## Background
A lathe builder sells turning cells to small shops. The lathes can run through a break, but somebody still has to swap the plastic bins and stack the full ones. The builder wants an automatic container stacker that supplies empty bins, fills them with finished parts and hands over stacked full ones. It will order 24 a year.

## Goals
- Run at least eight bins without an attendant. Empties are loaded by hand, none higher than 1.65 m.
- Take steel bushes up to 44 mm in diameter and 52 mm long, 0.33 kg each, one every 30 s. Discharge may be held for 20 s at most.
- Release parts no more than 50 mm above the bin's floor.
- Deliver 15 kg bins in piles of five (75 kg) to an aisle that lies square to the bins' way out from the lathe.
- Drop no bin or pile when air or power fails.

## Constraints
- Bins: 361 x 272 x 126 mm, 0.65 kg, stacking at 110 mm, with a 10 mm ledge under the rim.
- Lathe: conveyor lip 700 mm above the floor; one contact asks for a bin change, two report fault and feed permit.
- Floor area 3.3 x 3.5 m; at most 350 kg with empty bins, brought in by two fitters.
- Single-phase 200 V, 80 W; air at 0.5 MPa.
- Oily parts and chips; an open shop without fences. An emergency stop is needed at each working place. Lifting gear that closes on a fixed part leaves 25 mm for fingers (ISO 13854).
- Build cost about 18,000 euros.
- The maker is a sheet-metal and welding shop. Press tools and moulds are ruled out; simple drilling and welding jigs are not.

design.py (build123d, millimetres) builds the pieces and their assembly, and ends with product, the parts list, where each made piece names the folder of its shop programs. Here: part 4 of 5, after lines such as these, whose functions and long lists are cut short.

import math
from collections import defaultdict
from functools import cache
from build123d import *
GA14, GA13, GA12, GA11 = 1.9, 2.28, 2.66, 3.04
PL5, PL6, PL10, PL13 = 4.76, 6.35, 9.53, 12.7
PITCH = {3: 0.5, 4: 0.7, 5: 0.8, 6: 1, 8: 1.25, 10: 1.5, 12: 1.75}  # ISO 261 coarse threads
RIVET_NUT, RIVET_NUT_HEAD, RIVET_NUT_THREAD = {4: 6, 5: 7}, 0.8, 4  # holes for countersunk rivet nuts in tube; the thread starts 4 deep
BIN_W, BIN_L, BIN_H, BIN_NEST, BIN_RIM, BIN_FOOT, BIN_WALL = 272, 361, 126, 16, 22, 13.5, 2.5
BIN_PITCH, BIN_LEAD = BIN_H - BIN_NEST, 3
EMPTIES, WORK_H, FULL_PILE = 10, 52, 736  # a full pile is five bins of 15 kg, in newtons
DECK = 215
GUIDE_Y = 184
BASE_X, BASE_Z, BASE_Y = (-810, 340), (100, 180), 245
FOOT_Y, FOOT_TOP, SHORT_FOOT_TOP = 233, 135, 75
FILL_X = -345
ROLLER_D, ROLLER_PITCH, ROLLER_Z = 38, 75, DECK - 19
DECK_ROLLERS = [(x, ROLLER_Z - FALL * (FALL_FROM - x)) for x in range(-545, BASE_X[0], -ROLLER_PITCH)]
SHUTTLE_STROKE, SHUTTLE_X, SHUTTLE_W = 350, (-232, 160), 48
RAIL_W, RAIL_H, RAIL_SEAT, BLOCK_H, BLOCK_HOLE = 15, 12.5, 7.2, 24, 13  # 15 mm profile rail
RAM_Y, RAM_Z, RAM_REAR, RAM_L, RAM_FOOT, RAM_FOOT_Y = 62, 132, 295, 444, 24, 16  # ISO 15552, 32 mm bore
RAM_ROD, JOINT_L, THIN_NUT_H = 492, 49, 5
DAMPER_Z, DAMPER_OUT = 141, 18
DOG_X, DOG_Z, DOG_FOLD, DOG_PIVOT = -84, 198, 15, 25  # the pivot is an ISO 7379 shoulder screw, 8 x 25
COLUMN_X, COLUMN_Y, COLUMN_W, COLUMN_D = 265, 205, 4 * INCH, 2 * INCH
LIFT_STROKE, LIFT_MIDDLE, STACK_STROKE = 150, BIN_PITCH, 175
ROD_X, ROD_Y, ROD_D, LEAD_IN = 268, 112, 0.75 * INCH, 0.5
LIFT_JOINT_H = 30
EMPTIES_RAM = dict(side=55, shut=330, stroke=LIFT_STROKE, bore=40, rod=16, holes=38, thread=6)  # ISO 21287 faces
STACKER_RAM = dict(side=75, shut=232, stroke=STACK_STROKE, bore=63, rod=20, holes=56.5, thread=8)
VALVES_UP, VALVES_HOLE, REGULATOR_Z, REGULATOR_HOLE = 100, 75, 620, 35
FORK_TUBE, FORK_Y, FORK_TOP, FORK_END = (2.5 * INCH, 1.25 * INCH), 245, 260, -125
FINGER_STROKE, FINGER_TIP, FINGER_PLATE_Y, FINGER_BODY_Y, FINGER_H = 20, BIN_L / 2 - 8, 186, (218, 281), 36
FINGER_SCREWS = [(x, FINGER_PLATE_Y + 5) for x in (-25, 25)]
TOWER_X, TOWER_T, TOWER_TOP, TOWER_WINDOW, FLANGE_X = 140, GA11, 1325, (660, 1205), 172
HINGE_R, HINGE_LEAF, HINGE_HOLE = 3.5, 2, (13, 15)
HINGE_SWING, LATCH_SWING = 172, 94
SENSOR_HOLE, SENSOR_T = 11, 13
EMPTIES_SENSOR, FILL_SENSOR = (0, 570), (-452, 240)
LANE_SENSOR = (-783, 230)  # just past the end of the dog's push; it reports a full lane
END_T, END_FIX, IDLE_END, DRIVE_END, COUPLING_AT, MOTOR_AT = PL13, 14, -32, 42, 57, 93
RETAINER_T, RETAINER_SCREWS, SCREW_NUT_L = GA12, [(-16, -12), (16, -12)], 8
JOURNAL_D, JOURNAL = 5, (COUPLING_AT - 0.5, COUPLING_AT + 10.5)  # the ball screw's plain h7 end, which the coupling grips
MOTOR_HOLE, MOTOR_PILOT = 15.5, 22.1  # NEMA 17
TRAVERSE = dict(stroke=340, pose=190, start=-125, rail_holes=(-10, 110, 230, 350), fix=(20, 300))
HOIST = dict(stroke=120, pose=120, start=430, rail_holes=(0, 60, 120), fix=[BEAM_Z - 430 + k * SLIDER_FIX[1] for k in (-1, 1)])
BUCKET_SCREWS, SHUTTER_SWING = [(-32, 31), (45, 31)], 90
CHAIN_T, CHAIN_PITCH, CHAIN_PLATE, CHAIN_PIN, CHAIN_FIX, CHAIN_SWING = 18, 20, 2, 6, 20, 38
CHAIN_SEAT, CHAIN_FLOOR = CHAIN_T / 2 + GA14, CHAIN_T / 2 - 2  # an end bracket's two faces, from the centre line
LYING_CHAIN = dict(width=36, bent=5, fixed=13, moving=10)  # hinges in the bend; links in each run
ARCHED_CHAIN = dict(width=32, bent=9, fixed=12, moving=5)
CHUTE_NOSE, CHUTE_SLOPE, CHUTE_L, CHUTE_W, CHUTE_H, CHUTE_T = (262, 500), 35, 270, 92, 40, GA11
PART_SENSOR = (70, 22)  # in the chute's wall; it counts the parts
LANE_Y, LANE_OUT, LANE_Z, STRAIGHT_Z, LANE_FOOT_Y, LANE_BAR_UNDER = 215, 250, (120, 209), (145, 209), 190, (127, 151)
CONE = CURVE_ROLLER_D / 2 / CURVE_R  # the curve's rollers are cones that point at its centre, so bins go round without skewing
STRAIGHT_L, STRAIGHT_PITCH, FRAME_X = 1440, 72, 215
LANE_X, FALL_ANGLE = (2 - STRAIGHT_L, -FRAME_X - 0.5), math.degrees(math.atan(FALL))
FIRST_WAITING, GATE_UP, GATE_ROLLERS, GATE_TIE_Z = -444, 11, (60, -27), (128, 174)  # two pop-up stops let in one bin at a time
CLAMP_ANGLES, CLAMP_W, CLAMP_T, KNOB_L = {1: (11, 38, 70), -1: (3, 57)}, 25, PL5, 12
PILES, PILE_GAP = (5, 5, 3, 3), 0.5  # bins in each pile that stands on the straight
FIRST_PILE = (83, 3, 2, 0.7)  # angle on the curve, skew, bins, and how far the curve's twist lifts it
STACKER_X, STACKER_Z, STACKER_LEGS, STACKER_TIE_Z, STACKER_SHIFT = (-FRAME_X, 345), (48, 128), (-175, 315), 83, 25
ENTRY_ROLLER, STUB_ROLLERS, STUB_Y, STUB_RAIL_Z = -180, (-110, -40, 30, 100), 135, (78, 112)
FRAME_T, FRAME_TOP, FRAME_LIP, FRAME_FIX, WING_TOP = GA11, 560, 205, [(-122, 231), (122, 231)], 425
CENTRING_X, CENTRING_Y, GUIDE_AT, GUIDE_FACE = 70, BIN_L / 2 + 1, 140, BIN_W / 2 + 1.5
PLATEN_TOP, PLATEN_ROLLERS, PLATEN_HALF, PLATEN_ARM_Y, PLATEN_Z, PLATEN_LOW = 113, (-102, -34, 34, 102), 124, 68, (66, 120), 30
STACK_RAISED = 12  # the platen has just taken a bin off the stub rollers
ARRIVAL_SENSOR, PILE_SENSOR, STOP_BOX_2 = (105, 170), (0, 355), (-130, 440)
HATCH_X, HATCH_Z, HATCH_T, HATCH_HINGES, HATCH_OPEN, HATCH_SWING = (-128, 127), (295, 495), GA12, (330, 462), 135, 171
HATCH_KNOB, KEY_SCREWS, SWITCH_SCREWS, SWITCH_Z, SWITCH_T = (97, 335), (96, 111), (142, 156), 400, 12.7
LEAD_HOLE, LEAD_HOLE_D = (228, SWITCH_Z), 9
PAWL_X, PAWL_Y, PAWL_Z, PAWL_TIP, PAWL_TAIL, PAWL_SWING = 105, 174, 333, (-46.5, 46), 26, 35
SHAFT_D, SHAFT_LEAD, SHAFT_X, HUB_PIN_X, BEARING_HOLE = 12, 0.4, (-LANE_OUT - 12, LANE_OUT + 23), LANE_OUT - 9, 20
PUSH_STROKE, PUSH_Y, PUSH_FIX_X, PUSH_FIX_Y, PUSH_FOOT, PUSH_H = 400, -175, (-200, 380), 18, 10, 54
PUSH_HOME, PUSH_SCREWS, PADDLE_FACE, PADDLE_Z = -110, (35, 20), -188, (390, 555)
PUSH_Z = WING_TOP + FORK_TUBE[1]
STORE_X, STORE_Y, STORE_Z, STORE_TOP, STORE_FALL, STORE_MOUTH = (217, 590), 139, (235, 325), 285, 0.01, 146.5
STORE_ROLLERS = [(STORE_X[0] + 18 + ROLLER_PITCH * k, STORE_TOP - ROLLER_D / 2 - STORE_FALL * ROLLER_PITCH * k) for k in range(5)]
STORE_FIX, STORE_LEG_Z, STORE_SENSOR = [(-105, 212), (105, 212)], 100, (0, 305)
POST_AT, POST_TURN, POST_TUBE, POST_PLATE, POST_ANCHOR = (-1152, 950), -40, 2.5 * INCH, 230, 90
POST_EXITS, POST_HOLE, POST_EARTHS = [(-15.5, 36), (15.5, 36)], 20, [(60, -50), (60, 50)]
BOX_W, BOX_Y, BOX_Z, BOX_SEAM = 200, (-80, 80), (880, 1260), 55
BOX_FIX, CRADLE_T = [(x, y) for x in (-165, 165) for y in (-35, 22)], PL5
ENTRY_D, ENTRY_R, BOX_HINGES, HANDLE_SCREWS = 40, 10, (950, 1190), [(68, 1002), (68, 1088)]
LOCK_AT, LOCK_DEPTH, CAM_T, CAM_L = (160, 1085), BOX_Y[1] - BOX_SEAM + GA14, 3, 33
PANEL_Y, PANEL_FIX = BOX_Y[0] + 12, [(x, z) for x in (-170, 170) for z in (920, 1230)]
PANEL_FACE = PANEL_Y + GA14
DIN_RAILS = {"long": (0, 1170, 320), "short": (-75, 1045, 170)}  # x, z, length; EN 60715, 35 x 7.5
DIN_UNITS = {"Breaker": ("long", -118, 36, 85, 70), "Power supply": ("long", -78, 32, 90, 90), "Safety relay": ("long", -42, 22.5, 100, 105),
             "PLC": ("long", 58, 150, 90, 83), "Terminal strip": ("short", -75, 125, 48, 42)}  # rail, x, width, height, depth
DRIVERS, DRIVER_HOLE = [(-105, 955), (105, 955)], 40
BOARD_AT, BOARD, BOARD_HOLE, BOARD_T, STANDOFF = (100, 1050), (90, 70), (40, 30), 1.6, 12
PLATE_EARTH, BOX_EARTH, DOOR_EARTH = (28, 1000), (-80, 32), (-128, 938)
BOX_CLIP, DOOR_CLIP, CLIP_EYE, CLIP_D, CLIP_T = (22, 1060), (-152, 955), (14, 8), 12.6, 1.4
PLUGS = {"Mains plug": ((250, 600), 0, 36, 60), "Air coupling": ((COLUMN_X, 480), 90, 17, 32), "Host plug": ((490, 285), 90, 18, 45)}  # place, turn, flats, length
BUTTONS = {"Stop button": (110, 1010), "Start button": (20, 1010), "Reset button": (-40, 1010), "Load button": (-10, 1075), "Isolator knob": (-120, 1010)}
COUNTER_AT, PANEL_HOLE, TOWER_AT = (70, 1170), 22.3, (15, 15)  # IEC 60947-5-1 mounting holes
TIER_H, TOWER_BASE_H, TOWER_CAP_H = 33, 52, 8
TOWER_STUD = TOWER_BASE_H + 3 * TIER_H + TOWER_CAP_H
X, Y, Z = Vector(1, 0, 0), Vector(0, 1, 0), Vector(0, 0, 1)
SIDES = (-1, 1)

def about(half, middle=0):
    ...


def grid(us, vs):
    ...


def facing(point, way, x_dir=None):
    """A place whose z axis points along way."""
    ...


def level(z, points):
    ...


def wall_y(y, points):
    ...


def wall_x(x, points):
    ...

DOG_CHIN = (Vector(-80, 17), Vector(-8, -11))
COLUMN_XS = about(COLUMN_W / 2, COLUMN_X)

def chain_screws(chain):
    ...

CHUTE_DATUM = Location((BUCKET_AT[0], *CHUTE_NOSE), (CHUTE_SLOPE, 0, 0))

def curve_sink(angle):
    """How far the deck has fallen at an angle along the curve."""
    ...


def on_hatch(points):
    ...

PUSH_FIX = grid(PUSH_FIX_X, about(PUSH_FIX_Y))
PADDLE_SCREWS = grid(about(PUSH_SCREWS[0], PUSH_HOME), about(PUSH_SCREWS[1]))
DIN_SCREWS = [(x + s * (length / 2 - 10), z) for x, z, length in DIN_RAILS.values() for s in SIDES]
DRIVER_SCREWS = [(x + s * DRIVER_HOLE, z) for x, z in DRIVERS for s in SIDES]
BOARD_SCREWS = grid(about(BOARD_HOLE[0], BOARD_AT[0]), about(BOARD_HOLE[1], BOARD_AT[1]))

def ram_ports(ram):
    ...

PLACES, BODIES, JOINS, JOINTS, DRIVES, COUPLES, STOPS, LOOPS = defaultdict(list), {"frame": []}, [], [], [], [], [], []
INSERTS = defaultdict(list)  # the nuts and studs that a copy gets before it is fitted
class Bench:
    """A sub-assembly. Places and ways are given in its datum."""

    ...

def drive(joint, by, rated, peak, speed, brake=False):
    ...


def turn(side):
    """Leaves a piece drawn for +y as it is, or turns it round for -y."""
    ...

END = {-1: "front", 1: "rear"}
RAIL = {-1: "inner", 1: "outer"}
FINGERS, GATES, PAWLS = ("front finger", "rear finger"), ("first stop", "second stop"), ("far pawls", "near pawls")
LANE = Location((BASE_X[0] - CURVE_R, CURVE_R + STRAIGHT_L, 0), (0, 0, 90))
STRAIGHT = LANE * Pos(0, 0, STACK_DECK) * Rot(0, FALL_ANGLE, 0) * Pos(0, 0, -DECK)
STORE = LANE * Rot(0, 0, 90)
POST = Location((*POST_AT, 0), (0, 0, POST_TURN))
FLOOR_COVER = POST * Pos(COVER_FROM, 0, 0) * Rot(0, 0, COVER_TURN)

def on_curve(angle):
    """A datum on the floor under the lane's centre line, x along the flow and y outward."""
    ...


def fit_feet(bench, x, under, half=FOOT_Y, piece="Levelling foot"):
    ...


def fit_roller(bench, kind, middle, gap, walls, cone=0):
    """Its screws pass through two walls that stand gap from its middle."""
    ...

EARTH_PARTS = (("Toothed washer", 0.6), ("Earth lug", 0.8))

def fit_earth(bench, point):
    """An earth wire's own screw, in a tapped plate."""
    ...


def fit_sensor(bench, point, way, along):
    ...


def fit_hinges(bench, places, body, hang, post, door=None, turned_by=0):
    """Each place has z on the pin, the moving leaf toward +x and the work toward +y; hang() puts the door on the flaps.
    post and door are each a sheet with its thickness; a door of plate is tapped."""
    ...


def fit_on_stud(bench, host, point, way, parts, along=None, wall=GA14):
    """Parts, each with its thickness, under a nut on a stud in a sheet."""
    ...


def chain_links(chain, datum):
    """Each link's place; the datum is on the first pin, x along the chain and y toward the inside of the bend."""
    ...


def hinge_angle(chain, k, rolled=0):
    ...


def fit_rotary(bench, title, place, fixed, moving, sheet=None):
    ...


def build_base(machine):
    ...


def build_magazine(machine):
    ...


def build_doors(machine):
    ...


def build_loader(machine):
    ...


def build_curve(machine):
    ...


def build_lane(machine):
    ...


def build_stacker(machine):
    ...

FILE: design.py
def build_cage(machine):
    """The two pawl frames, welded into one with the stop bars, and all that they carry."""
    cage, sheet = Bench("pawl cage", LANE), {s: f"Pawl frame {RAIL[s]}" for s in SIDES}
    frames = [cage.put(sheet[-1])]
    cage.datum = STORE
    bars = [cage.put("Stop bar", turn(s) * Pos(0, PAWL_Y + PAWL_TAIL, 0), X, weld=frames) for s in SIDES]
    cage.datum = LANE
    frames.append(cage.put(sheet[1], way=Y, weld=bars))
    for (s, frame), x in grid(zip(SIDES, frames), about(CENTRING_X)):
        cage.put("Centring strip", Pos(x, 0, 0) * turn(s), Y * -s, 80, weld=frame)
    cage.datum = STORE
    for (s, bar), x in grid(zip(SIDES, bars), about(GUIDE_AT)):
        cage.put("Pile guide", Pos(x, 0, 0) * turn(s), Y * -s, 80, weld=bar)
    cage.put("Pusher beam", Pos(0, PUSH_Y, PUSH_Z), X, 200, weld=frames)
    for s, bar, name in zip(SIDES, bars, PAWLS):
        axis = Pos(0, s * PAWL_Y, PAWL_Z)
        fit_sensor(cage, (PILE_SENSOR[0], s * (PAWL_Y + PAWL_TAIL) - PL6 * (s < 0), PILE_SENSOR[1]), -Y, X)  # both look up the lane
        cage.put("Flange bearing", Pos(-LANE_OUT, 0, 0) * axis, -X)
        cage.fasten("Cap screw M5x12", -X, wall_x(-LANE_OUT - 6, grid([s * PAWL_Y], about(BEARING_HOLE, PAWL_Z))), 6, sheet[-1], FRAME_T)
        parts = fit_rotary(cage, "Pawl", Pos(LANE_OUT, 0, 0) * axis, "frame", name, sheet[1])
        pawls = [cage.put("Pawl", Pos(x, 0, 0) * axis * turn(s), Y * -s, 80, name) for x in about(PAWL_X)]
        shaft = cage.put("Pawl shaft", axis, -X, SHAFT_X[1] - SHAFT_X[0] + 20, name)
        for x, length, holder in ((-PAWL_X, 24, pawls[0]), (PAWL_X, 24, pawls[1]), (HUB_PIN_X, 20, parts[1])):
            cage.put(f"Spring pin 4x{length}", axis * facing((x, -length / 2, 0), Y), Y * -s, 40, name, press=[shaft, holder])
        cage.joint(name, "hinge", "frame", name, (0, s * PAWL_Y, PAWL_Z), X * -s, (0, PAWL_SWING))
        drive(name, parts, 3.1, 3.1, 120)
        STOPS.append({"joint": name, "at": 0, "between": [pawls[0], bar]})
    cage.datum = machine.datum = LANE
    fit_sensor(cage, (ARRIVAL_SENSOR[0], LANE_OUT, ARRIVAL_SENSOR[1]), Y, X)
    cage.put("Lead grommet", facing((FRAME_X, -LEAD_HOLE[0], LEAD_HOLE[1]), X), X, 20, snap=frames[0])
    machine.fit(cage, Z, 600)
    for s in SIDES:
        machine.fasten("Button screw M6x10", Z, [(x, s * y, STACKER_Z[1] + FRAME_T) for x, y in FRAME_FIX], FRAME_T, f"Stacker rail {RAIL[s]}", GA12, travel=450)
    switch = machine.put("Hatch switch", Pos(0, FRAME_T - LANE_OUT, SWITCH_Z), Y, 30)
    machine.screws("Button screw M4x10", -Y, wall_y(-LANE_OUT, grid(SWITCH_SCREWS, [SWITCH_Z])))
    pin = Pos(HATCH_X[0], -LANE_OUT - HINGE_R, 0)
    hatch = Bench("hatch", LANE * pin * Rot(0, 0, -HATCH_OPEN), "hatch")
    hatch.put("Edge trim", way=X, travel=280, clamp=hatch.put("Hatch"))
    hatch.fasten("Pull knob M4", -Y, wall_y(HINGE_R, on_hatch([HATCH_KNOB])), 0, "Hatch", HATCH_T, travel=12)
    key = hatch.put("Hatch key", Pos(-HATCH_X[0], HINGE_R + HATCH_T, SWITCH_Z), Y, 30)
    hatch.screws("Button screw M4x10", -Y, wall_y(HINGE_R, on_hatch(grid(KEY_SCREWS, [SWITCH_Z]))))
    fit_hinges(machine, [pin * Pos(0, 0, z) for z in HATCH_HINGES], "hatch", lambda: machine.fit(hatch, Y, 60), (sheet[-1], FRAME_T), ("Hatch", HATCH_T), -HATCH_OPEN)
    machine.joint("hatch", "hinge", "frame", "hatch", pin.position + Z * HATCH_HINGES[0], -Z, (-HATCH_OPEN, HATCH_SWING - HATCH_OPEN), holds_by="hand")  # shut, the switch's magnet holds it
    STOPS.append({"joint": "hatch", "at": -HATCH_OPEN, "between": [key, switch]})

def build_store(machine):
    machine.datum = STORE * Pos(0, PUSH_Y, PUSH_Z)
    drive("pile pusher", machine.step([machine.copy("Pile pusher cylinder"), machine.copy("Pile pusher carriage", body="pile pusher")], [Z * 2, X * 700]), 245, 245, 100)
    machine.fasten("Cap screw M5x20", Z, level(PUSH_FOOT, PUSH_FIX), PUSH_FOOT, "Pusher beam")
    machine.joint("pile pusher", "slide", "frame", "pile pusher", (PUSH_HOME, 0, PUSH_H), X, (0, PUSH_STROKE))
    machine.datum = STORE
    machine.put("Paddle", Pos(0, PUSH_Y, 0), Z, 200, "pile pusher")
    machine.screws("Cap screw M5x16", Z, [(x, y + PUSH_Y, PUSH_Z + PUSH_H + PL6) for x, y in PADDLE_SCREWS], "pile pusher")
    store, leg = Bench("store", STORE), STORE_X[1] + PL6 / 2
    end = store.put("Store end", Pos(STORE_X[1], 0, 0))
    store.put("Leg bar", Pos(leg, 0, STORE_LEG_Z), -Z, weld=end)
    store.put("Store tie", Pos(LANE_OUT, 0, 0), -Z, weld=[store.put(f"Store rail {END[-s]}", way=-X, weld=end) for s in SIDES])
    fit_feet(store, leg, STORE_LEG_Z - PL13)
    for x, z in STORE_ROLLERS:
        fit_roller(store, "Store", (x, 0, z), STORE_Y, (GA11, GA11))
    fit_sensor(store, (STORE_X[1] + PL6, *STORE_SENSOR), X, Y)
    machine.fit(store, X)
    machine.fasten("Cap screw M6x16", X, wall_x(LANE_OUT + PL6, STORE_FIX), PL6, "Pawl frame outer", FRAME_T)
    machine.datum = Location()


def build_controls(machine):
    unit = Bench("control post", POST)
    plate = unit.put("Post plate")
    post = unit.put("Post", weld=plate)
    for k in range(4):
        unit.put("Post gusset", Rot(0, 0, 90 * k) * Pos(POST_TUBE / 2, 0, PL10), weld=[plate, post])
    unit.put("Cradle", Pos(0, 0, BOX_Z[0]), weld=post)
    for y, z in POST_EXITS:
        unit.put("Grommet", facing((POST_TUBE / 2, y, z), X), X, 20, snap=post)
    for point in level(PL10, POST_EARTHS):
        fit_earth(unit, point)
    box = unit.put("Control box")
    unit.inserts("Clinch nut M6", "Cradle", -Z, level(BOX_Z[0] - CRADLE_T, BOX_FIX), -Z)
    unit.step([unit.copy("Cap screw M6x12", Pos(x, y, BOX_Z[0] + GA14)) for x, y in BOX_FIX], [Z * 30, Y * 200])
    earth, clip = EARTH_PARTS, [("Cable clip", CLIP_T)]
    fit_on_stud(unit, "Control box", (*BOX_EARTH, BOX_Z[0] + GA14), Z, earth)
    unit.put("Cable entry", Pos(0, 0, BOX_Z[0] + GA14), Z, 20, snap=box)
    lamp = Pos(*TOWER_AT, BOX_Z[1])
    tiers = [unit.copy(f"Signal tower {part}", lamp * Pos(0, 0, TOWER_BASE_H + k * TIER_H)) for k, part in enumerate(("green", "amber", "red", "cap"))]
    unit.step([unit.copy("Signal tower base", lamp), *tiers], Z, 40)
    unit.screws("Ring nut", -Z, [(*TOWER_AT, BOX_Z[1] - GA14)], travel=25)

    panel = Bench("panel", POST)
    sheet = panel.put("Mounting plate", Pos(0, PANEL_Y, 0))
    for x, z in BOARD_SCREWS:
        panel.put("Standoff M3x12", facing((x, PANEL_Y, z), Y), -Y, 20, press=sheet)
    rails = {size: panel.put(f"DIN rail {size}", Pos(x, PANEL_FACE, z), Y) for size, (x, z, _) in DIN_RAILS.items()}
    panel.fasten("Button screw M4x6", Y, wall_y(PANEL_FACE + 1, DIN_SCREWS), 1, "Mounting plate", GA14)
    for name, (size, x, *_) in DIN_UNITS.items():
        panel.put(name, Pos(x, PANEL_FACE, DIN_RAILS[size][1]), Y, snap=rails[size])
    for x, z in DRIVERS:
        panel.put("Stepper driver", Pos(x, PANEL_FACE, z), Y)
    panel.fasten("Button screw M4x8", Y, wall_y(PANEL_FACE + 3, DRIVER_SCREWS), 3, "Mounting plate", GA14)
    fit_on_stud(panel, "Mounting plate", (PLATE_EARTH[0], PANEL_FACE, PLATE_EARTH[1]), Y, earth)
    panel.put("Host board", facing((BOARD_AT[0], PANEL_Y + STANDOFF, BOARD_AT[1]), Y, -X), Y)
    panel.screws("Button screw M3x6", Y, wall_y(PANEL_Y + STANDOFF + BOARD_T, BOARD_SCREWS))
    unit.fit(panel, Y)
    unit.screws("Button screw M4x8", Y, wall_y(PANEL_FACE, PANEL_FIX))
    fit_on_stud(unit, "Control box", (GA14 - BOX_W, *BOX_CLIP), X, clip, -Z)

    door = Bench("box door", POST, "box door")
    leaf = door.put("Box door")
    door.put("Door handle", Pos(BOX_W, 0, 0), X, 30)
    door.screws("Button screw M4x8", -X, wall_x(BOX_W - GA14, HANDLE_SCREWS))
    door.put("Door gasket", way=-Y, travel=40, glue=leaf)
    lock = facing((LOCK_AT[0], BOX_Y[1], LOCK_AT[1]), Y, X)
    barrel = door.step([door.copy("Box lock", lock), door.copy("Lock insert", lock, "box catch")], Y, 50)
    door.screws("Ring nut", -Y, [(LOCK_AT[0], BOX_Y[1] - GA14, LOCK_AT[1])], travel=45)
    cam = door.put("Box catch", lock, -Y, 20, "box catch")
    door.screws("Button screw M6x10", -Y, [(LOCK_AT[0], BOX_Y[1] - LOCK_DEPTH - CAM_T, LOCK_AT[1])], "box catch")
    for (x, z), parts in ((DOOR_EARTH, earth), (DOOR_CLIP, clip)):
        fit_on_stud(door, "Box door", (x, BOX_Y[1] - GA14, z), -Y, parts, Z)
    for name, (x, z) in (*BUTTONS.items(), ("Counter", COUNTER_AT)):
        door.put(name, facing((x, BOX_Y[1], z), Y, X), Y, 50)
        door.screws("Ring nut", -Y, [(x, BOX_Y[1] - GA14, z)], travel=45)
    pin = (-BOX_W - HINGE_R, BOX_SEAM)
    fit_hinges(unit, [facing((*pin, z), -Z, Y) for z in BOX_HINGES], "box door", lambda: unit.fit(door, [X * -5.3, Y * 150]), ("Control box", GA14), ("Box door", GA14))
    unit.joint("box catch", "hinge", "box door", "box catch", lock.position, Y, (0, 90), holds_by=barrel)
    unit.joint("box door", "hinge", "frame", "box door", (*pin, BOX_HINGES[0]), Z, (0, HINGE_SWING), after={"box catch": 90}, holds_by=[cam, box])
    machine.fit(unit, Z)
    machine.datum = POST
    machine.step([machine.copy("Floor anchor", Pos(x, y, 0)) for x, y in grid(about(POST_ANCHOR), about(POST_ANCHOR))], [Z * 120, Y * 300])
    machine.datum = Location()
    machine.put("Floor cover", FLOOR_COVER, travel=50)
    for name, (at, angle, flats, _) in PLUGS.items():
        machine.put(name, Pos(*at, flats / 2) * Rot(0, 0, angle), travel=50)


PILE_LIFT = FORK_TOP + FINGER_H + PL5 + LIFT_STROKE - (BIN_H - BIN_RIM) - DECK  # over the deck
ARRIVED, HELD_PILE = PLATEN_TOP + STACK_RAISED, PAWL_Z + PAWL_TIP[1] - (BIN_H - BIN_RIM)  # heights of their feet
NEST_GAP, STACK_TOP, PADDLE_GAP = HELD_PILE - ARRIVED - BIN_PITCH, STACK_STROKE - STACK_RAISED, -PADDLE_FACE - BIN_L / 2
DOG_GAP = DOG_X + DOG_CHIN[0].X - (FILL_X + BIN_W / 2 - BIN_FOOT)
FULL_PUSH, LIFTED = SHUTTLE_STROKE - DOG_GAP, 200


def load_bins(machine):
    def pile(body, place, count, way=Z, axis=Z, span=(0, LIFTED), aside=None, filled=False, on="frame", **words):
        bins, below = Bench(body, place, body), []
        for k in range(count):
            below = [bins.put("Bin", Pos(0, 0, DECK + k * BIN_PITCH), rests=below)]
        if filled:
            fill(bins, below, DECK + (count - 1) * BIN_PITCH)
        machine.fit(bins, way, 1200 if aside else 400)
        machine.steps[-1].update({"aside": aside} if aside else {})
        machine.joint(body, "slide", on, body, (place * Pos(0, 0, DECK)).position, axis, span, **{"lifts_off" if on == "stack lift" else "loose": True}, **words)

    def fill(bench, tray, z):
        for k, (x, y) in enumerate(grid(range(-92, 93, 46), range(-46, 139, 46))):
            bench.put("Workpiece", Pos(x, y, z + BIN_WALL) * (Pos(0, 0, WORK_H) * Rot(180, 0, 0) if k % 3 else Location()), rests=tray)

    full = Bench("full bin", Pos(FILL_X, 0, DECK), "full bin")
    fill(full, full.put("Bin"), 0)
    machine.fit(full, [-X * 500, Z * 300])
    full.joint("full bin", "slide", "frame", "full bin", (0, 0, 0), -X, (0, FULL_PUSH), loose=True)

    fingers = {copy: [0, s * FINGER_STROKE, 0] for s, name in zip(SIDES, FINGERS) for copy in BODIES[name]}
    cleared = {"dog": DOG_FOLD, "full bin": FULL_PUSH, "waiting bin": -FILL_X, **dict.fromkeys(FINGERS, FINGER_STROKE)}
    pile("waiting bin", Location(), 1, axis=-X, span=(0, -FILL_X), aside=fingers, after={"dog": DOG_FOLD, "full bin": FULL_PUSH})
    pile("next bin", Pos(0, 0, PILE_LIFT), 1, span=(-PILE_LIFT, LIFTED), aside=fingers, after={**cleared, "empties": LIFTED})
    pile("empties", Pos(0, 0, PILE_LIFT + BIN_PITCH), EMPTIES - 1, span=(-PILE_LIFT, LIFTED), aside=fingers, after={**cleared, "next bin": -PILE_LIFT})
    released = dict.fromkeys(PAWLS, PAWL_SWING)
    up_the_lane, sunk_stop = [Z * 7.5, -Y * 295, Z * 3 - Y * 55, Z * 400], dict.fromkeys(BODIES[GATES[0]], list(STRAIGHT.z_axis.direction * -FINGER_STROKE))
    pile("arrived bin", LANE * Pos(0, 0, ARRIVED - DECK), 1, up_the_lane, -X, (0, PUSH_STROKE - PADDLE_GAP), sunk_stop, on="stack lift", comes_out=True, holds_by="load",
         after={**released, "stack lift": STACK_TOP, "held pile": -NEST_GAP})
    pile("held pile", LANE * Pos(0, 0, HELD_PILE - DECK), 2, span=(-NEST_GAP, LIFTED), on="arrived bin", after=released)  # it is set in while the pawls are open
    angle, skew, count, twist = FIRST_PILE
    place = on_curve(angle) * Pos(0, 0, DECK - curve_sink(angle) + twist) * Rot(0, FALL_ANGLE, 0) * Rot(0, 0, -skew) * Pos(0, 0, -DECK)
    pile("pile 1", place, count, filled=True)
    for k, count in enumerate(PILES):
        up = STRAIGHT.z_axis.direction
        pile(f"pile {k + 2}", STRAIGHT * Pos(FIRST_WAITING - k * (BIN_W + PILE_GAP), 0, 0), count, up, up, filled=k == len(PILES) - 1)


# The cycle
# Loader: the feed permit is on only while the bucket waits under the chute, 30 mm short of the traverse's end, with its shutter shut.
#   The chute's sensor counts the parts. At three the permit drops, and the bucket travels over the bin, lowers and opens. Both slides
#   find home on their switches.
# Change: at the counter's preset, with the hoist at home, the shuttle pushes the next bin to the filling place, and its dog pushes the
#   full one onto the rollers. The lift then sets the empties down, takes them again one rim higher, and raises them. Until that bin has
#   passed the lane's sensor the lane counts as full: the next change waits, with the feed permit off and the amber lamp on.
# Lane: the full bin runs down to the first stop. With the platen down and empty, the second stop rises in front of the next bin and the
#   first lets one bin go to the end stops. A pile that was set on the lane by hand is seen by the near stop bar's sensor, and not let in.
# Stacker: the platen lifts the bin into the pile, the pawls open, and they close again under the lowest rim. With the fifth bin they stay
#   open, the pusher rolls the pile out into the store, and the amber lamp calls for it. Until the store is empty and start has been
#   pressed, the next pile waits on the pawls, and further bins on the lane.
# Loading: the load button sets the lift down and holds both fingers open; the empties are set on the deck, and start takes them up.

def show():
    turns = 360 / (math.pi * ROLLER_D)

    def pushed(share):
        return {"shuttle": DOG_GAP + share * FULL_PUSH, "waiting bin": -FILL_X - (1 - share) * FULL_PUSH, "full bin": share * FULL_PUSH,
                **{f"deck roller {k + 1}": -turns * max(0, share * FULL_PUSH - (FILL_X - BIN_W / 2 - x)) for k, (x, _) in enumerate(DECK_ROLLERS)}}

    def stored(share):
        way = share * (PUSH_STROKE - PADDLE_GAP)
        return {"pile pusher": PADDLE_GAP + way, "arrived bin": way, **{f"platen roller {k + 1}": turns * min(way, x + BIN_L / 2) for k, x in enumerate(PLATEN_ROLLERS)},
                **{f"store roller {k + 1}": turns * max(0, way + BIN_L / 2 - x) for k, (x, _) in enumerate(STORE_ROLLERS)}}

    steps = [(0, 0, 0.35, {"hatch": -HATCH_OPEN}),
             (-1, 0, 0.25, {"stack lift": NEST_GAP, "held pile": -NEST_GAP}),
             (-1, 0, 0.1, {"stack lift": NEST_GAP + 10}),
             (-2, 0, 0.25, dict.fromkeys(PAWLS, PAWL_SWING)),
             (-3, -1, 0.4, {"stack lift": STACK_TOP - 50}),
             (-3, -1, 0.4, {"shutter": SHUTTER_SWING, "stack lift": STACK_TOP}),
             (-2, 0, 0.4, {"shutter": 0}),
             (-1, 0, 0.3, {**pushed(0), **stored(0)}),
             *[(k, 0, 0.3, {**pushed((k + 1) / 3), **stored((k + 1) / 3)}) for k in range(3)],
             (3, 0, 0.3, {"shuttle": SHUTTLE_STROKE - 45, "dog": DOG_FOLD - 1, GATES[1]: FINGER_STROKE}),
             (3, 0, 0.8, {"shuttle": 0, "pile pusher": 0}),
             (3, 0, 0.6, {"dog": 0, "lift": -PILE_LIFT, "next bin": -PILE_LIFT, "empties": -PILE_LIFT, **dict.fromkeys(PAWLS, 0)}),
             (3, 0, 0.1, {"lift": -LIFT_STROKE}),
             (3, 0, 0.2, dict.fromkeys(FINGERS, FINGER_STROKE)),
             (3, 0, 0.4, {"lift": LIFT_MIDDLE - LIFT_STROKE, GATES[1]: 0}),
             (2, 0, 0.3, dict.fromkeys(FINGERS, 0)),
             (1, 0, 0.3, {"lift": BIN_PITCH - PILE_LIFT}),
             (0, 0, 0.4, {"lift": 0, "empties": -BIN_PITCH})]
    out, before = [], (0, 0)
    for *links, seconds, move in steps:
        for (title, chain, joint, way), was, now in zip((("lying", LYING_CHAIN, "traverse", -1), ("arched", ARCHED_CHAIN, "hoist", 1)), before, links):
            first = chain["fixed"] + min(way * was, way * now)
            move[joint] = 2 * CHAIN_PITCH * now
            for k in (*range(first + 1), first + chain["bent"]):
                move[f"{title} link {k + 1}"] = hinge_angle(chain, k, way * now) - hinge_angle(chain, k)
        out.append({"move": move, "seconds": seconds, "steady": True})
        before = links
    return out


def with_inserts(steps):
    for step in steps:
        if "group" in step:
            yield {**step, "steps": list(with_inserts(step["steps"]))}
        elif (host := step["put"][0]) in INSERTS:
            yield {"group": host.lower(), "steps": [{"put": [host]}, *INSERTS[host]]}
            yield {**step, "put": ["@" + host.lower()]}
        else:
            yield step


def build():
    machine = Bench("machine")
    for stage in (build_base, build_magazine, build_loader, build_curve, build_lane, build_stacker, build_cage, build_store, build_controls, build_doors, load_bins):
        stage(machine)
    return list(with_inserts(machine.steps))


STEEL, STAINLESS, ALLOY = "mild steel S235", "stainless steel 304", "aluminium 6061-T6"
PAINT, ZINC, BLACK, GREY = "#e9e7de paint", "zinc steel", "black plastic", "#b9bcbd plastic"  # the paint is Munsell 2.5Y9/1


def made(folder, material, finish, **words):
    return {"folder": folder, "material": material, "finish": finish, **words}


def bought(name, material, finish, grams, *threads, **words):
    return {"bought": name, "material": material, "finish": finish, "grams": grams, **({"threads": [t for group in threads for t in group]} if threads else {}), **words}


def thread(d, starts, reach, male=False, pitch=None):
    return [{"male": male, "d": d, "pitch": pitch or PITCH[d], "from": list(p), "to": list(Vector(p) + reach)} for p in starts]


def roller(kind, name, gap, grams, cone=0):
    """A bought roller's two parts; gap is half the room between its rails."""
    name = f"{name}, ball bearings, 12 mm axle tapped M6, {2 * gap:g} between rails"
    ends = [t for s in SIDES for t in thread(6, [(0, s * gap, -s * cone * gap)], Y * -14 * s)]
    return {f"{kind} roller": bought(name, "steel", "stainless steel", grams[0]), f"{kind} axle": bought(name, "steel", ZINC, grams[1], ends)}


BLOCK_THREADS = thread(4, level(BLOCK_H, grid(about(BLOCK_HOLE), about(BLOCK_HOLE))), Z * -8)
MOTOR_THREADS = thread(3, level(0, grid(about(MOTOR_HOLE), about(MOTOR_HOLE))), Z * 5)
BARREL_THREAD = thread(22, [(0, 0, 0)], Z * -16, True, 1)


def ram_threads(ram):
    return thread(ram["thread"], level(0, grid(about(ram["holes"] / 2), about(ram["holes"] / 2))), Z * 14)


def screw_end_thread(slide):
    return thread(6, [(slide["stroke"] + JOURNAL[0], 0, 0)], X * (DRIVE_END + 5.5 - JOURNAL[0]), True, 0.75)


PIECES = {
    "Base channel front": made("base_channel_front", STEEL, PAINT),
    "Base channel rear": made("base_channel_rear", STEEL, PAINT),
    "Leg bar": made("leg_bar", STEEL, PAINT),
    "Cylinder bar": made("cylinder_bar", STEEL, PAINT),
    "Portal bar": made("portal_bar", STEEL, PAINT),
    "Outrigger": made("outrigger", STEEL, PAINT),
    "Base end plate": made("base_end_plate", STEEL, PAINT),
    "Deck shelf": made("deck_shelf", STEEL, PAINT),
    "Rail bed": made("rail_bed", STEEL, PAINT),
    "Stop plate": made("stop_plate", STEEL, PAINT, threads=thread(10, [(0, 0, DAMPER_Z)], X * PL10, pitch=1)),
    "Wear strip": made("wear_strip", "HDPE", "white plastic"),
    "Roller guide front": made("roller_guide_front", STEEL, PAINT),
    "Roller guide rear": made("roller_guide_rear", STEEL, PAINT),
    "Fill guard": made("fill_guard", STAINLESS, "stainless steel"),
    "Tower guide": made("tower_guide", STAINLESS, "stainless steel"),
    "Shuttle plate": made("shuttle_plate", STEEL, ZINC),
    "Shuttle lug": made("shuttle_lug", STEEL, ZINC),
    "Pusher": made("pusher", STEEL, ZINC),
    "Dog cheek": made("dog_cheek", STEEL, ZINC),
    "Discharge dog": made("discharge_dog", STEEL, ZINC),
    "Column foot": made("column_foot", STEEL, PAINT),
    "Tall tube front": made("tall_tube_front", STEEL, PAINT),
    "Tall tube rear": made("tall_tube_rear", STEEL, PAINT),
    "Tall cover": made("tall_cover", STEEL, PAINT),
    "Tall guide rod": made("tall_guide_rod", "hardened shaft steel", "chrome"),
    "Tall carriage web": made("tall_carriage_web", STEEL, PAINT),
    "Short tube front": made("short_tube_front", STEEL, PAINT),
    "Short tube rear": made("short_tube_rear", STEEL, PAINT),
    "Short cover": made("short_cover", STEEL, PAINT),
    "Short guide rod": made("short_guide_rod", "hardened shaft steel", "chrome"),
    "Short carriage web": made("short_carriage_web", STEEL, PAINT),
    "Column head": made("column_head", STEEL, PAINT),
    "Column cap": made("column_cap", STEEL, PAINT),
    "Carriage top": made("carriage_top", STEEL, PAINT),
    "Carriage ear": made("carriage_ear", STEEL, PAINT),
    "Fork plate": made("fork_plate", STEEL, PAINT),
    "Fork beam": made("fork_beam", STEEL, PAINT),
    "Fork arm": made("fork_arm", STEEL, PAINT),
    "Finger": made("finger", STEEL, ZINC),
    "Hood front": made("hood_front", STEEL, PAINT),
    "Hood rear": made("hood_rear", STEEL, PAINT),
    "Window pane": made("window_pane", "PC", "clear"),
    "Tower side left": made("tower_side_left", STEEL, PAINT),
    "Door left": made("door_left", STEEL, PAINT),
    "Tower side right": made("tower_side_right", STEEL, PAINT),
    "Door right": made("door_right", STEEL, PAINT),
    "Tower back": made("tower_back", STEEL, PAINT),
    "Tower bracket": made("tower_bracket", STEEL, PAINT),
    "Latch bar": made("latch_bar", STEEL, PAINT),
    "Latch bush": made("latch_bush", "stainless steel 303", "stainless steel"),
    "Keeper spacer": made("keeper_spacer", STEEL, PAINT),
    "Keeper": made("keeper", STEEL, PAINT),
    "Portal foot": made("portal_foot", STEEL, PAINT),
    "Portal column": made("portal_column", STEEL, PAINT),
    "Portal beam": made("portal_beam", STEEL, PAINT),
    "Portal cap": made("portal_cap", STEEL, PAINT),
    "Traverse bed": made("traverse_bed", ALLOY, "black anodised aluminium"),
    "Hoist bed": made("hoist_bed", ALLOY, "black anodised aluminium"),
    "Slider": made("slider", ALLOY, "aluminium"),
    "Bearing block": made("bearing_block", ALLOY, "aluminium"),
    "Bearing retainer": made("bearing_retainer", STEEL, ZINC),
    "Motor block": made("motor_block", ALLOY, "aluminium"),
    "Chain tray": made("chain_tray", STAINLESS, "stainless steel"),
    "Chain bracket": made("chain_bracket", STEEL, PAINT),
    "Loader arm": made("loader_arm", STEEL, PAINT),
    "Arm gusset": made("arm_gusset", STEEL, PAINT),
    "Chain tab": made("chain_tab", STEEL, PAINT),
    "Bucket hanger": made("bucket_hanger", STEEL, PAINT),
    "Actuator pad": made("actuator_pad", STEEL, PAINT),
    "Bucket": made("bucket", "PA12", "#23358c plastic"),
    "Shutter": made("shutter", "PA12", "#23358c plastic"),
    "Bucket pad": made("bucket_pad", "rubber NBR", "black rubber"),
    "Shutter sleeve": made("shutter_sleeve", "stainless steel 303", "stainless steel"),
    "Chute": made("chute", STAINLESS, "stainless steel"),
    "Chute stay": made("chute_stay", STAINLESS, "stainless steel"),
    "Curtain frame": made("curtain_frame", STAINLESS, "stainless steel"),
    "Curtain": made("curtain", "rubber NBR", "black rubber"),
    "Curve web inner": made("curve_web_inner", STEEL, PAINT),
    "Curve top flange inner": made("curve_top_flange_inner", STEEL, PAINT),
    "Curve bottom flange inner": made("curve_bottom_flange_inner", STEEL, PAINT),
    "Lane rail inner": made("lane_rail_inner", STEEL, PAINT),
    "Side tube inner": made("side_tube_inner", STAINLESS, "stainless steel"),
    "Pawl frame inner": made("pawl_frame_inner", STEEL, PAINT),
    "Curve web outer": made("curve_web_outer", STEEL, PAINT),
    "Curve top flange outer": made("curve_top_flange_outer", STEEL, PAINT),
    "Curve bottom flange outer": made("curve_bottom_flange_outer", STEEL, PAINT),
    "Lane rail outer": made("lane_rail_outer", STEEL, PAINT),
    "Side tube outer": made("side_tube_outer", STAINLESS, "stainless steel"),
    "Pawl frame outer": made("pawl_frame_outer", STEEL, PAINT),
    "Tapped tie": made("tapped_tie", STEEL, PAINT),
    "Plain tie": made("plain_tie", STEEL, PAINT),
    "Tube bracket": made("tube_bracket", STAINLESS, "stainless steel"),
    "Lane leg bar": made("lane_leg_bar", STEEL, PAINT),
    "Stop tie": made("stop_tie", STEEL, PAINT),
    "Stacker rail inner": made("stacker_rail_inner", STEEL, PAINT),
    "Stacker rail outer": made("stacker_rail_outer", STEEL, PAINT),
    "Stub rail inner": made("stub_rail_inner", STEEL, PAINT),
    "Stub rail outer": made("stub_rail_outer", STEEL, PAINT),
    "Pile guide": made("pile_guide", STEEL, PAINT),
    "Centring strip": made("centring_strip", STEEL, PAINT),
    "Stop bar": made("stop_bar", STEEL, PAINT),
    "Pawl shaft": made("pawl_shaft", "alloy steel 42CrMo4", "blackened steel"),
    "Pawl": made("pawl", "steel C45", "blackened steel"),
    "Platen plate": made("platen_plate", STEEL, PAINT),
    "Platen arm": made("platen_arm", STEEL, PAINT),
    "Platen": made("platen", STEEL, PAINT),
    "Hatch": made("hatch", STEEL, PAINT),
    "Pusher beam": made("pusher_beam", STEEL, PAINT),
    "Paddle": made("paddle", STEEL, PAINT),
    "Store rail front": made("store_rail_front", STEEL, PAINT),
    "Store rail rear": made("store_rail_rear", STEEL, PAINT),
    "Store tie": made("store_tie", STEEL, PAINT),
    "Store end": made("store_end", STEEL, PAINT),
    "Post plate": made("post_plate", STEEL, PAINT),
    "Post": made("post", STEEL, PAINT),
    "Post gusset": made("post_gusset", STEEL, PAINT),
    "Cradle": made("cradle", STEEL, PAINT),
    "Mounting plate": made("mounting_plate", "galvanised steel DX51D", ZINC),
    "Host board": made("host_board", "FR4", "green plastic"),
    "Bin": bought("stacking bin 361 x 272 x 126", "PP", "#dcc011 plastic", 650, prop=True),
    "Workpiece": bought("turned bush from the host machine", "steel", "steel", 330, prop=True),
    "Levelling foot": bought("levelling foot M12 x 110, pad 50", "steel", ZINC, 190, thread(12, [(0, 0, 23)], Z * (FOOT_TOP - 23), True)),
    "Short levelling foot": bought("levelling foot M12 x 50, pad 50", "steel", ZINC, 140, thread(12, [(0, 0, 23)], Z * (SHORT_FOOT_TOP - 23), True)),
    **roller("Deck", "conveyor roller 38 x 1.2", GUIDE_Y, (440, 320)),
    **roller("Lane", "conveyor roller 38 x 1.2", LANE_Y, (510, 375)),
    **roller("Brake", "speed-limiting roller 38, 0.3 m/s", LANE_Y, (800, 375)),
    **roller("Curve", "tapered roller 32 to 52 for a 920 radius", LANE_Y, (570, 375), CONE),
    **roller("Stub", "conveyor roller 38 x 1.2", (LANE_Y - STUB_Y) / 2, (130, 65)),
    **roller("Platen", "conveyor roller 38 x 1.2", PLATEN_HALF, (310, 215)),
    **roller("Store", "conveyor roller 38 x 1.2", STORE_Y, (340, 240)),
    "Guide bush": bought("flanged linear ball bushing 3/4 inch, sealed and greased, 860 N", "steel", "steel", 170),
    "Lift joint": bought("floating joint M10 for compact cylinders", "steel", ZINC, 130, thread(10, [(0, 0, 0)], Z * -14, True), thread(10, [(0, 0, LIFT_JOINT_H)], Z * -15)),
    "Pile pusher cylinder": bought("guided rodless air cylinder 25 x 400, cushions, speed controllers, 2 reed switches", "aluminium", "aluminium", 2200),
    "Pile pusher carriage": bought("guided rodless air cylinder 25 x 400, cushions, speed controllers, 2 reed switches", "aluminium", "aluminium", 450, thread(5, level(PUSH_H, PADDLE_SCREWS), Z * -10)),
    "Shuttle rail": bought("linear guide 15 x 730, ball blocks with end seals", "steel", "steel", 900),
    "Shuttle rail block": bought("linear guide 15 x 730, ball blocks with end seals", "steel", "steel", 150, BLOCK_THREADS),
    "Traverse rail": bought("linear guide 15 x 400, ball blocks with end seals", "steel", "steel", 500),
    "Traverse rail block": bought("linear guide 15 x 400, ball blocks with end seals", "steel", "steel", 150, BLOCK_THREADS),
    "Hoist rail": bought("linear guide 15 x 180, ball blocks with end seals", "steel", "steel", 225),
    "Hoist rail block": bought("linear guide 15 x 180, ball blocks with end seals", "steel", "steel", 150, BLOCK_THREADS),
    "Shuttle cylinder": bought("air cylinder ISO 15552 32 x 350 on feet, speed controllers, 2 reed switches", "aluminium", "aluminium", 1150),
    "Shuttle piston": bought("air cylinder ISO 15552 32 x 350 on feet, speed controllers, 2 reed switches", "steel", "chrome", 440, thread(10, [(0, 0, RAM_ROD)], Z * -22, True, 1.25)),
    "Floating joint": bought("floating joint M10 x 1.25", "steel", ZINC, 110, thread(10, [(0, 0, -JOINT_L)], Z * 15, False, 1.25), thread(10, [(0, 0, 0)], Z * 18, True, 1.25)),
    "Shock absorber": bought("hydraulic shock absorber M10 x 1 with stop collar", "steel", "blackened steel", 25, thread(10, [(0, 0, 0)], Z * -52, True, 1)),
    "Empties cylinder": bought("three-position air cylinder 40 x 110 / 150, cushions, speed controllers, pilot check valve, 3 reed switches", "aluminium", "aluminium", 1500, ram_threads(EMPTIES_RAM)),
    "Empties piston": bought("three-position air cylinder 40 x 110 / 150, cushions, speed controllers, pilot check valve, 3 reed switches", "steel", "chrome", 420, thread(10, [(0, 0, EMPTIES_RAM["shut"])], Z * -16)),
    "Stacker cylinder": bought("compact air cylinder 63 x 175, cushions, speed controllers, pilot check valve, 2 reed switches", "aluminium", "aluminium", 1650, ram_threads(STACKER_RAM)),
    "Stacker piston": bought("compact air cylinder 63 x 175, cushions, speed controllers, pilot check valve, 2 reed switches", "steel", "chrome", 620, thread(10, [(0, 0, STACKER_RAM["shut"])], Z * -16)),
    "Finger cylinder": bought("guided air cylinder 20 x 20, spring extended, 2 reed switches", "aluminium", "aluminium", 380),
    "Finger slide": bought("guided air cylinder 20 x 20, spring extended, 2 reed switches", "steel", "chrome", 300, thread(5, level(FINGER_H, FINGER_SCREWS), Z * -10)),
    "Shutter actuator": bought("single-rack air rotary actuator 0.75 N m, 90 degrees, 2 reed switches", "aluminium", "aluminium", 400),
    "Shutter pinion": bought("single-rack air rotary actuator 0.75 N m, 90 degrees, 2 reed switches", "steel", "steel", 90),
    "Pawl actuator": bought("double-rack air rotary actuator 3.1 N m, hollow shaft on ball bearings, 2 reed switches", "aluminium", "aluminium", 400),
    "Pawl pinion": bought("double-rack air rotary actuator 3.1 N m, hollow shaft on ball bearings, 2 reed switches", "steel", "steel", 90),
    "Traverse ball screw": bought("ball screw 8 x 5 with nut, traverse length", "steel", "steel", 175, screw_end_thread(TRAVERSE)),
    "Traverse ball nut": bought("ball screw 8 x 5 with nut, traverse length", "steel", "steel", 50),
    "Traverse motor": bought("closed-loop stepper motor NEMA 17, 24 V 1 A, 0.3 N m, with encoder", "steel", "black paint", 350, MOTOR_THREADS),
    "Traverse rotor": bought("closed-loop stepper motor NEMA 17, 24 V 1 A, 0.3 N m, with encoder", "steel", "steel", 90),
    "Hoist ball screw": bought("ball screw 8 x 5 with nut, hoist length", "steel", "steel", 85, screw_end_thread(HOIST)),
    "Hoist ball nut": bought("ball screw 8 x 5 with nut, hoist length", "steel", "steel", 50),
    "Hoist motor": bought("closed-loop stepper motor NEMA 17, 24 V 1 A, 0.3 N m, with encoder and spring brake", "steel", "black paint", 520, MOTOR_THREADS),
    "Hoist rotor": bought("closed-loop stepper motor NEMA 17, 24 V 1 A, 0.3 N m, with encoder and spring brake", "steel", "steel", 90),
    "Bearing inner ring": {"bought": "BEARING 626"},
    "Bearing outer ring": {"bought": "BEARING 626"},
    "Screw nut": bought("bearing lock nut M6 x 0.75", "steel", "blackened steel", 4, thread(6, [(0, 0, 0)], Z * SCREW_NUT_L, False, 0.75)),
    "Home switch": bought("inductive proximity switch 24 V 10 mA, 8 x 8, range 2.5 mm, with 3-core cable", "PBT-GF30", BLACK, 6),
    "Coupling": bought("slit clamp coupling 16 x 22, bores 5 and 5", "aluminium", "aluminium", 10),
    "Lying chain end": bought("cable chain 18 x 36, 27 links, with end brackets", "PA6", BLACK, 5),
    "Lying inner link": bought("cable chain 18 x 36, 27 links, with end brackets", "PA6", BLACK, 4),
    "Lying outer link": bought("cable chain 18 x 36, 27 links, with end brackets", "PA6", BLACK, 4),
    "Arched chain end": bought("cable chain 18 x 32, 25 links, with end brackets and threaded inserts", "PA6", BLACK, 5, thread(4, wall_y(-CHAIN_SEAT, grid([CHAIN_FIX], chain_screws(ARCHED_CHAIN))), Y * (CHAIN_SEAT - CHAIN_FLOOR))),
    "Arched inner link": bought("cable chain 18 x 32, 25 links, with end brackets and threaded inserts", "PA6", BLACK, 4),
    "Arched outer link": bought("cable chain 18 x 32, 25 links, with end brackets and threaded inserts", "PA6", BLACK, 4),
    "Hinge leaf": bought("butt hinge 46 x 40", "stainless steel", "stainless steel", 18),
    "Hinge flap": bought("butt hinge 46 x 40", "stainless steel", "stainless steel", 16),
    "Clamp knob M6": bought("knob screw M6 x 12, steel stud", "PA6", "#f0a800 plastic", 20, thread(6, [(0, 0, 0)], Z * -KNOB_L, True)),
    "Pull knob M4": bought("pull knob 20 on an M4 steel stud", "PA6", BLACK, 6, thread(4, [(0, 0, 0)], Z * -6, True)),
    "Hatch switch": bought("coded safety switch 24 V, 2 channels, with 18 N magnetic latch", "PBT-GF30", BLACK, 70, thread(4, wall_y(0, grid(SWITCH_SCREWS, [0])), Y * 8)),
    "Hatch key": bought("coded key for the safety switch", "PBT-GF30", BLACK, 20, thread(4, wall_y(0, grid(KEY_SCREWS, [0])), Y * 8)),
    "Flange bearing": bought("two-bolt flange bearing with oil-retaining bush, 12 mm", "zinc", ZINC, 45),
    "Edge trim": bought("clip-on edge trim", "PVC", BLACK, 25),
    "Blanking grommet": bought("membrane grommet 24", "rubber NBR", "black rubber", 4),
    "Grommet": bought("split grommet 20 x 17", "rubber NBR", "black rubber", 1),
    "Gusset grommet": bought("grommet 22 x 18", "rubber NBR", "black rubber", 1.5),
    "Lead grommet": bought("grommet 9 x 5", "rubber NBR", "black rubber", 0.4),
    "Toothed washer": bought("serrated lock washer DIN 6798 M4", "spring steel", ZINC, 0.15),
    "Toothed washer M8": bought("serrated lock washer DIN 6798 M8", "spring steel", ZINC, 0.7),
    "Spring pin 4x20": bought("spring pin ISO 8752 4 x 20", "spring steel", "blackened steel", 1.2),
    "Spring pin 4x24": bought("spring pin ISO 8752 4 x 24", "spring steel", "blackened steel", 1.4),
    "Spring pin 6x24": bought("spring pin ISO 8752 6 x 24", "spring steel", "blackened steel", 3.2),
    "Shoulder screw": bought("shoulder screw ISO 7379 8 x 25, M6", "steel", "blackened steel", 17, thread(6, [(0, 0, -DOG_PIVOT)], Z * -11, True)),
    "Floor anchor": bought("wedge anchor M12 with nut and washer", "steel", ZINC, 45),
    "Cable clip": bought("P-clip 12 for M4", "PA6", BLACK, 1.2),
    "Small cable clip": bought("P-clip 5 for M4", "PA6", BLACK, 0.7),
    "Floor cover": bought("floor cable cover 124 x 15, cut to length", "rubber NBR", "black rubber", 450),
    "Cable entry": bought("split cable entry plate 40 for eight plugged cables, with strain relief, IP54", "rubber NBR", "black rubber", 8),
    "Mains plug": bought("locking mains plug 250 V 15 A, 2 poles and earth, with cord grip", "PA6", BLACK, 80),
    "Host plug": bought("round plug, 8 poles 60 V 2 A, with cord grip", "PA6", BLACK, 20),
    "Air coupling": bought("air coupling plug for 10 mm hose", "steel", ZINC, 40),
    "Photo sensor": bought("photoelectric sensor 24 V 20 mA", "PBT-GF30", BLACK, 15),
    "Valve terminal": bought("valve terminal, 6 solenoid valves 24 V 0.4 W, 16 inputs", "aluminium", GREY, 750),
    "Air service unit": bought("air service unit G1/4: lockable shut-off, filter-regulator, soft-start and dump valve 24 V, pressure switch", "aluminium", "#55585c plastic", 800),
    "Control box": bought("steel enclosure 400 x 380 x 160, IP54, body", "steel", PAINT, 5400, thread(4, wall_y(PANEL_Y, PANEL_FIX), Y * -9)),
    "Box door": bought("steel enclosure 400 x 380 x 160, IP54, door", "steel", PAINT, 2700),
    "Door gasket": bought("self-adhesive door gasket 9 x 8, closed-cell", "foam", "black rubber", 20),
    "Door handle": bought("bow handle 86, M4", "PA6", BLACK, 18, thread(4, wall_x(0, HANDLE_SCREWS), X * 9)),
    "Box lock": bought("quarter-turn lock 22 mm with friction spring, double-bit key, IP65", "zinc", "chrome", 35, BARREL_THREAD),
    "Lock insert": bought("quarter-turn lock 22 mm with friction spring, double-bit key, IP65", "zinc", "chrome", 25, thread(6, [(0, 0, 0.2 - LOCK_DEPTH - CAM_T)], Z * 10)),
    "Box catch": bought("straight cam 33 for an 8 mm square", "steel", ZINC, 15),
    "Stop box": bought("emergency stop station, 2 break contacts", "PC", "#f2d410 plastic", 120),
    "Stop box button": bought("emergency stop station, 2 break contacts", "PC", "#c0181e plastic", 30),
    "Stop button": bought("emergency stop button 22 mm, 2 break contacts", "PC", "#c0181e plastic", 50, BARREL_THREAD),
    "Start button": bought("push button 22 mm, make contact", "PC", "#1c8c3c plastic", 50, BARREL_THREAD),
    "Reset button": bought("illuminated push button 22 mm, make contact", "PC", "#2050b0 plastic", 50, BARREL_THREAD),
    "Load button": bought("push button 22 mm, make contact, white", "PC", "white plastic", 50, BARREL_THREAD),
    "Isolator knob": bought("lockable isolator 22 mm, 2 poles 250 V 10 A", "PC", "#202020 plastic", 50, BARREL_THREAD),
    "Counter": bought("preset counter panel 24 V 2 W, 22 mm fixing", "ABS", BLACK, 200, BARREL_THREAD),
    "Ring nut": bought("ring nut M22 x 1", "PA6", BLACK, 3, thread(22, [(0, 0, 0)], Z * 6, False, 1)),
    "Signal tower base": bought("LED signal tower 40 mm, three tiers, 24 V 2 W", "ABS", "white plastic", 70, BARREL_THREAD, thread(6, [(0, 0, TOWER_STUD)], Z * -TOWER_CAP_H, True)),
    "Signal tower green": bought("LED signal tower 40 mm, three tiers, 24 V 2 W", "PC", "#1fc832 plastic", 30),
    "Signal tower amber": bought("LED signal tower 40 mm, three tiers, 24 V 2 W", "PC", "#e88a10 plastic", 30),
    "Signal tower red": bought("LED signal tower 40 mm, three tiers, 24 V 2 W", "PC", "#b4141e plastic", 30),
    "Signal tower cap": bought("LED signal tower 40 mm, three tiers, 24 V 2 W", "ABS", "white plastic", 8, thread(6, [(0, 0, 0)], Z * TOWER_CAP_H)),
    "DIN rail long": bought("DIN rail 35 x 7.5, long", "steel", ZINC, 100),
    "DIN rail short": bought("DIN rail 35 x 7.5, short", "steel", ZINC, 55),
    "Breaker": bought("circuit breaker, 2 poles 250 V 3 A", "PC", "white plastic", 220),
    "Power supply": bought("power supply 200 V to 24 V 60 W with overload cut-out", "PC", GREY, 250),
    "Safety relay": bought("safety relay 24 V, 2 channels, 6 A, manual reset", "PC", "#f2d410 plastic", 200),
    "PLC": bought("PLC 24 V 8 W, 24 inputs, 16 outputs, 2 pulse axes, I/O link", "PC", "#3a3d42 plastic", 600),
    "Terminal strip": bought("finger-safe terminal strip, 24 ways 10 A, mains ways partitioned and covered, with earth terminals and fuse", "PC", GREY, 220),
    "Stepper driver": bought("closed-loop stepper driver 24 V 2 A with brake output", "aluminium", BLACK, 130),
    "Earth lug": bought("ring terminal M4 for the earth wire", "copper", "copper", 0.7),
    "Standoff M3x12": {"bought": "STANDOFF M3x12"},
    "Tapping screw 4.2x13": {"bought": "TAPPING 4.2x13"},
    "Clinch nut M4": {"bought": "CLINCH M4"},
    "Clinch nut M5": {"bought": "CLINCH M5"},
    "Clinch nut M6": {"bought": "CLINCH M6"},

    "Rivet nut M4": bought("knurled countersunk blind rivet nut M4", "steel", ZINC, 1.2, thread(4, [(0, 0, -RIVET_NUT_THREAD)], Z * (RIVET_NUT_THREAD - 9)), set=True),
    "Rivet nut M5": bought("knurled countersunk blind rivet nut M5", "steel", ZINC, 1.9, thread(5, [(0, 0, -RIVET_NUT_THREAD)], Z * (RIVET_NUT_THREAD - 11)), set=True),
    "Stud M4x8": {"bought": "STUD M4x8"},
    "Stud M4x12": {"bought": "STUD M4x12"},
    "Nut M4": {"bought": "ISO4032 M4"},
    "Lock nut M6": {"bought": "ISO7040 M6"},
    "Nut M12": {"bought": "ISO4032 M12"},
    "Lock nut M8": {"bought": "ISO7040 M8"},
    "Thin nut M10x1": {"bought": "ISO4035 M10x1"},
    "Thin nut M10x1.25": {"bought": "ISO4035 M10x1.25"},
    "Button screw M3x6": {"bought": "ISO7380 M3x6"},
    "Button screw M4x6": {"bought": "ISO7380 M4x6"},
    "Button screw M4x8": {"bought": "ISO7380 M4x8"},
    "Button screw M4x10": {"bought": "ISO7380 M4x10"},
    "Button screw M4x12": {"bought": "ISO7380 M4x12"},
    "Button screw M5x8": {"bought": "ISO7380 M5x8"},
    "Button screw M6x10": {"bought": "ISO7380 M6x10"},
    "Button screw M6x12": {"bought": "ISO7380 M6x12"},
    "Cap screw M3x12": {"bought": "ISO4762 M3x12"},
    "Cap screw M3x16": {"bought": "ISO4762 M3x16"},
    "Cap screw M4x12": {"bought": "ISO4762 M4x12"},
    "Cap screw M4x16": {"bought": "ISO4762 M4x16"},
    "Cap screw M4x40": {"bought": "ISO4762 M4x40"},
    "Cap screw M5x8": {"bought": "ISO4762 M5x8"},
    "Cap screw M5x12": {"bought": "ISO4762 M5x12"},
    "Cap screw M5x16": {"bought": "ISO4762 M5x16"},
    "Cap screw M5x20": {"bought": "ISO4762 M5x20"},
    "Cap screw M5x35": {"bought": "ISO4762 M5x35"},
    "Cap screw M5x45": {"bought": "ISO4762 M5x45"},
    "Cap screw M6x12": {"bought": "ISO4762 M6x12"},
    "Cap screw M6x16": {"bought": "ISO4762 M6x16"},
    "Cap screw M6x20": {"bought": "ISO4762 M6x20"},
    "Cap screw M8x16": {"bought": "ISO4762 M8x16"},
    "Cap screw M8x20": {"bought": "ISO4762 M8x20"},
    "Cap screw M8x25": {"bought": "ISO4762 M8x25"},
    "Cap screw M10x25": {"bought": "ISO4762 M10x25"},
    "Countersunk screw M4x20": {"bought": "ISO10642 M4x20"},
    "Countersunk screw M5x20": {"bought": "ISO10642 M5x20"},
}

# Cables and air lines, each given by its corners, leg by leg and body by body
# The plugs and push-in fittings at their ends in the machine are not drawn

WIRE, AIR, EARTH = "black rubber", "black plastic", "#7fb41e plastic"


def line(d, finish, *legs):
    """Rounds each corner to a little over three diameters."""
    stops, through = [(body, Vector(p)) for body, *points in legs for p in points], []
    ways = [(b[1] - a[1]).normalized() for a, b in zip(stops, stops[1:])]
    for (body, corner), come, go in zip(stops, ways[:1] + ways, ways + ways[-1:]):
        back = 3.3 * d * math.tan(math.radians(come.get_angle(go)) / 2)
        for point, way in ((corner - come * back, come), (corner + go * back, go)):
            if not through or (point - Vector(through[-1][1])).length > 1:
                through.append([body, [round(v, 2) for v in point], [round(v, 4) for v in way]])
    return {"d": d, "finish": finish, "through": through}


def on(datum, *points):
    return [(datum * Pos(p)).position for p in points]


def lead_in(plug, d):
    """From the floor up into a plug."""
    at, angle, flats, _ = PLUGS[plug]
    return on(Pos(*at) * Rot(0, 0, angle), (-90, 0, d / 2), (-25, 0, flats / 2), (0, 0, flats / 2))


def in_chain(title, chain, datum, aside):
    return [(f"{title} link {k + 1}", *on(place, (CHAIN_PITCH / 2, 0, aside))) for k, place in enumerate(chain_links(chain, datum))]


COVER_X = COLUMN_XS[1] + GA14
OUTLETS_Z = EMPTIES_RAM["shut"] + VALVES_UP - 42 + BASE_Z[1] + PL10
DUCT_Z = BASE_Z[0] + GA11  # the rear base channel is the duct


def stocker_lines():
    foot, z0 = BASE_Z[1] + PL10, OUTLETS_Z
    y, z, ram_x, spine = COLUMN_Y + 26, foot + REGULATOR_Z - 35, ROD_X + EMPTIES_RAM["side"] / 2 + 8, COVER_X + 8
    lines = [line(10, AIR, ("frame", *lead_in("Air coupling", 10)[::-1], (COLUMN_X, 330, 5), (COLUMN_X, 330, 560), (165, y, 660), (165, y, z), (COLUMN_X - 62, y, z))),
             line(16, WIRE, ("frame", (COLUMN_X + 62, y, z), (368, y, z), (402, y, 660), (540, y, 530), (500, 100, 575), (400, 160, z0 + 42), (spine + 12, 130, z0 + 42), (spine + 12, 67, z0 + 42))),
             line(4, WIRE, ("frame", (COLUMN_X + 43, y, z - 60), (COLUMN_X + 43, y, z - 78), (358, y, z - 78), (358, 50, z - 78), (358, 50, z0 + 84)))]
    for k, port in enumerate(ram_ports(EMPTIES_RAM)[::-1]):
        lines.append(line(6, AIR, ("frame", (ram_x, 0, foot + port), (spine + 8 * k, 0, foot + port), (spine + 8 * k, 0, z0))))
    lines.append(line(4, WIRE, ("frame", (ROD_X + 18.5, 30, foot + 150), (302, 30, foot + 150), (302, 10, foot + 175), (352, 10, foot + 175), (352, 38, foot + 215), (352, 38, z0))))
    top = RAM_Z + 29
    lines += [line(6, AIR, ("frame", (RAM_REAR - 8.5, RAM_Y, top), (spine, RAM_Y, top), (spine, RAM_Y, 480), (spine, 24, 540), (spine, 24, z0))),
              line(6, AIR, ("frame", (RAM_REAR - RAM_L + 19.5, RAM_Y, top), (200, RAM_Y, top), (240, RAM_Y + 12, top), (spine + 8, RAM_Y + 12, top), (spine + 8, RAM_Y + 12, 480), (spine + 8, 24, 540), (spine + 8, 24, z0))),
              line(4, WIRE, ("frame", (RAM_REAR - 50, RAM_Y - 23.5, RAM_Z + 3), (RAM_REAR - 50, RAM_Y - 23.5, top), (358, RAM_Y - 23.5, top), (358, RAM_Y - 23.5, z0)))]
    deck = LIFT_STROKE + FORK_TOP + FINGER_H
    for s in SIDES:
        for k, (finish, start) in enumerate(((AIR, [(0, s * (FORK_Y - 11), deck + z) for z in (8, 22)]), (WIRE, [(41.5, s * (FORK_Y - 6), deck - 6)]))):
            y, z, shift = s * (46 + 6 * k), 560 + 6 * k, 6 * k
            way = [*start, (150, *start[-1][1:]), (190 - shift, s * 190, deck + 5 + shift), (190 - shift, y, deck + 5 + shift), (190 - shift, y, z), (240, y, z), (240, y, 520)]
            out = (345 if finish is AIR else 364, s * (10 - 5 * k), 420 + 9 * s + shift)
            end = (out[0], 6 * s - 20 if finish is AIR else 43 + 3 * s)
            lines.append(line(4, finish, ("lift", *way), ("frame", (240, y, 340), (240, y, 300), (304, y, 300), (304, y, out[2] - 30), (304, *out[1:]), out, (*end, 500), (*end, z0))))
    x, z = TOWER_X + TOWER_T + SENSOR_T / 2, EMPTIES_SENSOR[1]
    lines.append(line(4, WIRE, ("frame", (x, 16, z), (x, 150, z), (195, 190, z), (195, 225, z), (358, 225, z), (358, 160, z), (358, 100, z0 + 10), (358, 67, z0 + 10))))
    x, y, z, low = FILL_SENSOR[0] + 16, -GUIDE_Y - GA11 - SENSOR_T / 2, FILL_SENSOR[1], DUCT_Z + 2
    lines.append(line(4, WIRE, ("frame", (x, y, z), (x + 15, y, z), (x + 15, -254, 200), (x + 15, -254, 165), (-375, -232, 150), (-335, -238, low + 12), (-250, -238, low + 12), (-220, -210, low),
                                (350, -210, low), (350, 62, low), (364, 62, 200), (364, 62, z0))))
    lead, turned_down = on(CHUTE_DATUM, *[(CHUTE_W / 2 + SENSOR_T / 2, PART_SENSOR[0] + s, PART_SENSOR[1]) for s in (16, 52)])
    x, y, low = turned_down.X, turned_down.Y, DUCT_Z + 22
    lines.append(line(4, WIRE, ("frame", lead, turned_down, (x, y, 215), (x, 262, low), (x, 216, low), (368, 216, low), (368, 130, low), (368, 130, 480), (364, 50, 540), (364, 50, z0))))
    x, y, z, low = LANE_SENSOR[0] + 16, GUIDE_Y + GA11 + SENSOR_T / 2, LANE_SENSOR[1], DUCT_Z + 28
    lines.append(line(4, WIRE, ("frame", (x, y, z), (x + 25, y, z), (x + 25, 256, 195), (x + 25, 256, low), (x + 25, 216, low), (374, 216, low), (374, 130, low), (374, 130, 440),
                                (374, 56, 480), (358, 56, 520), (358, 56, z0))))
    return lines
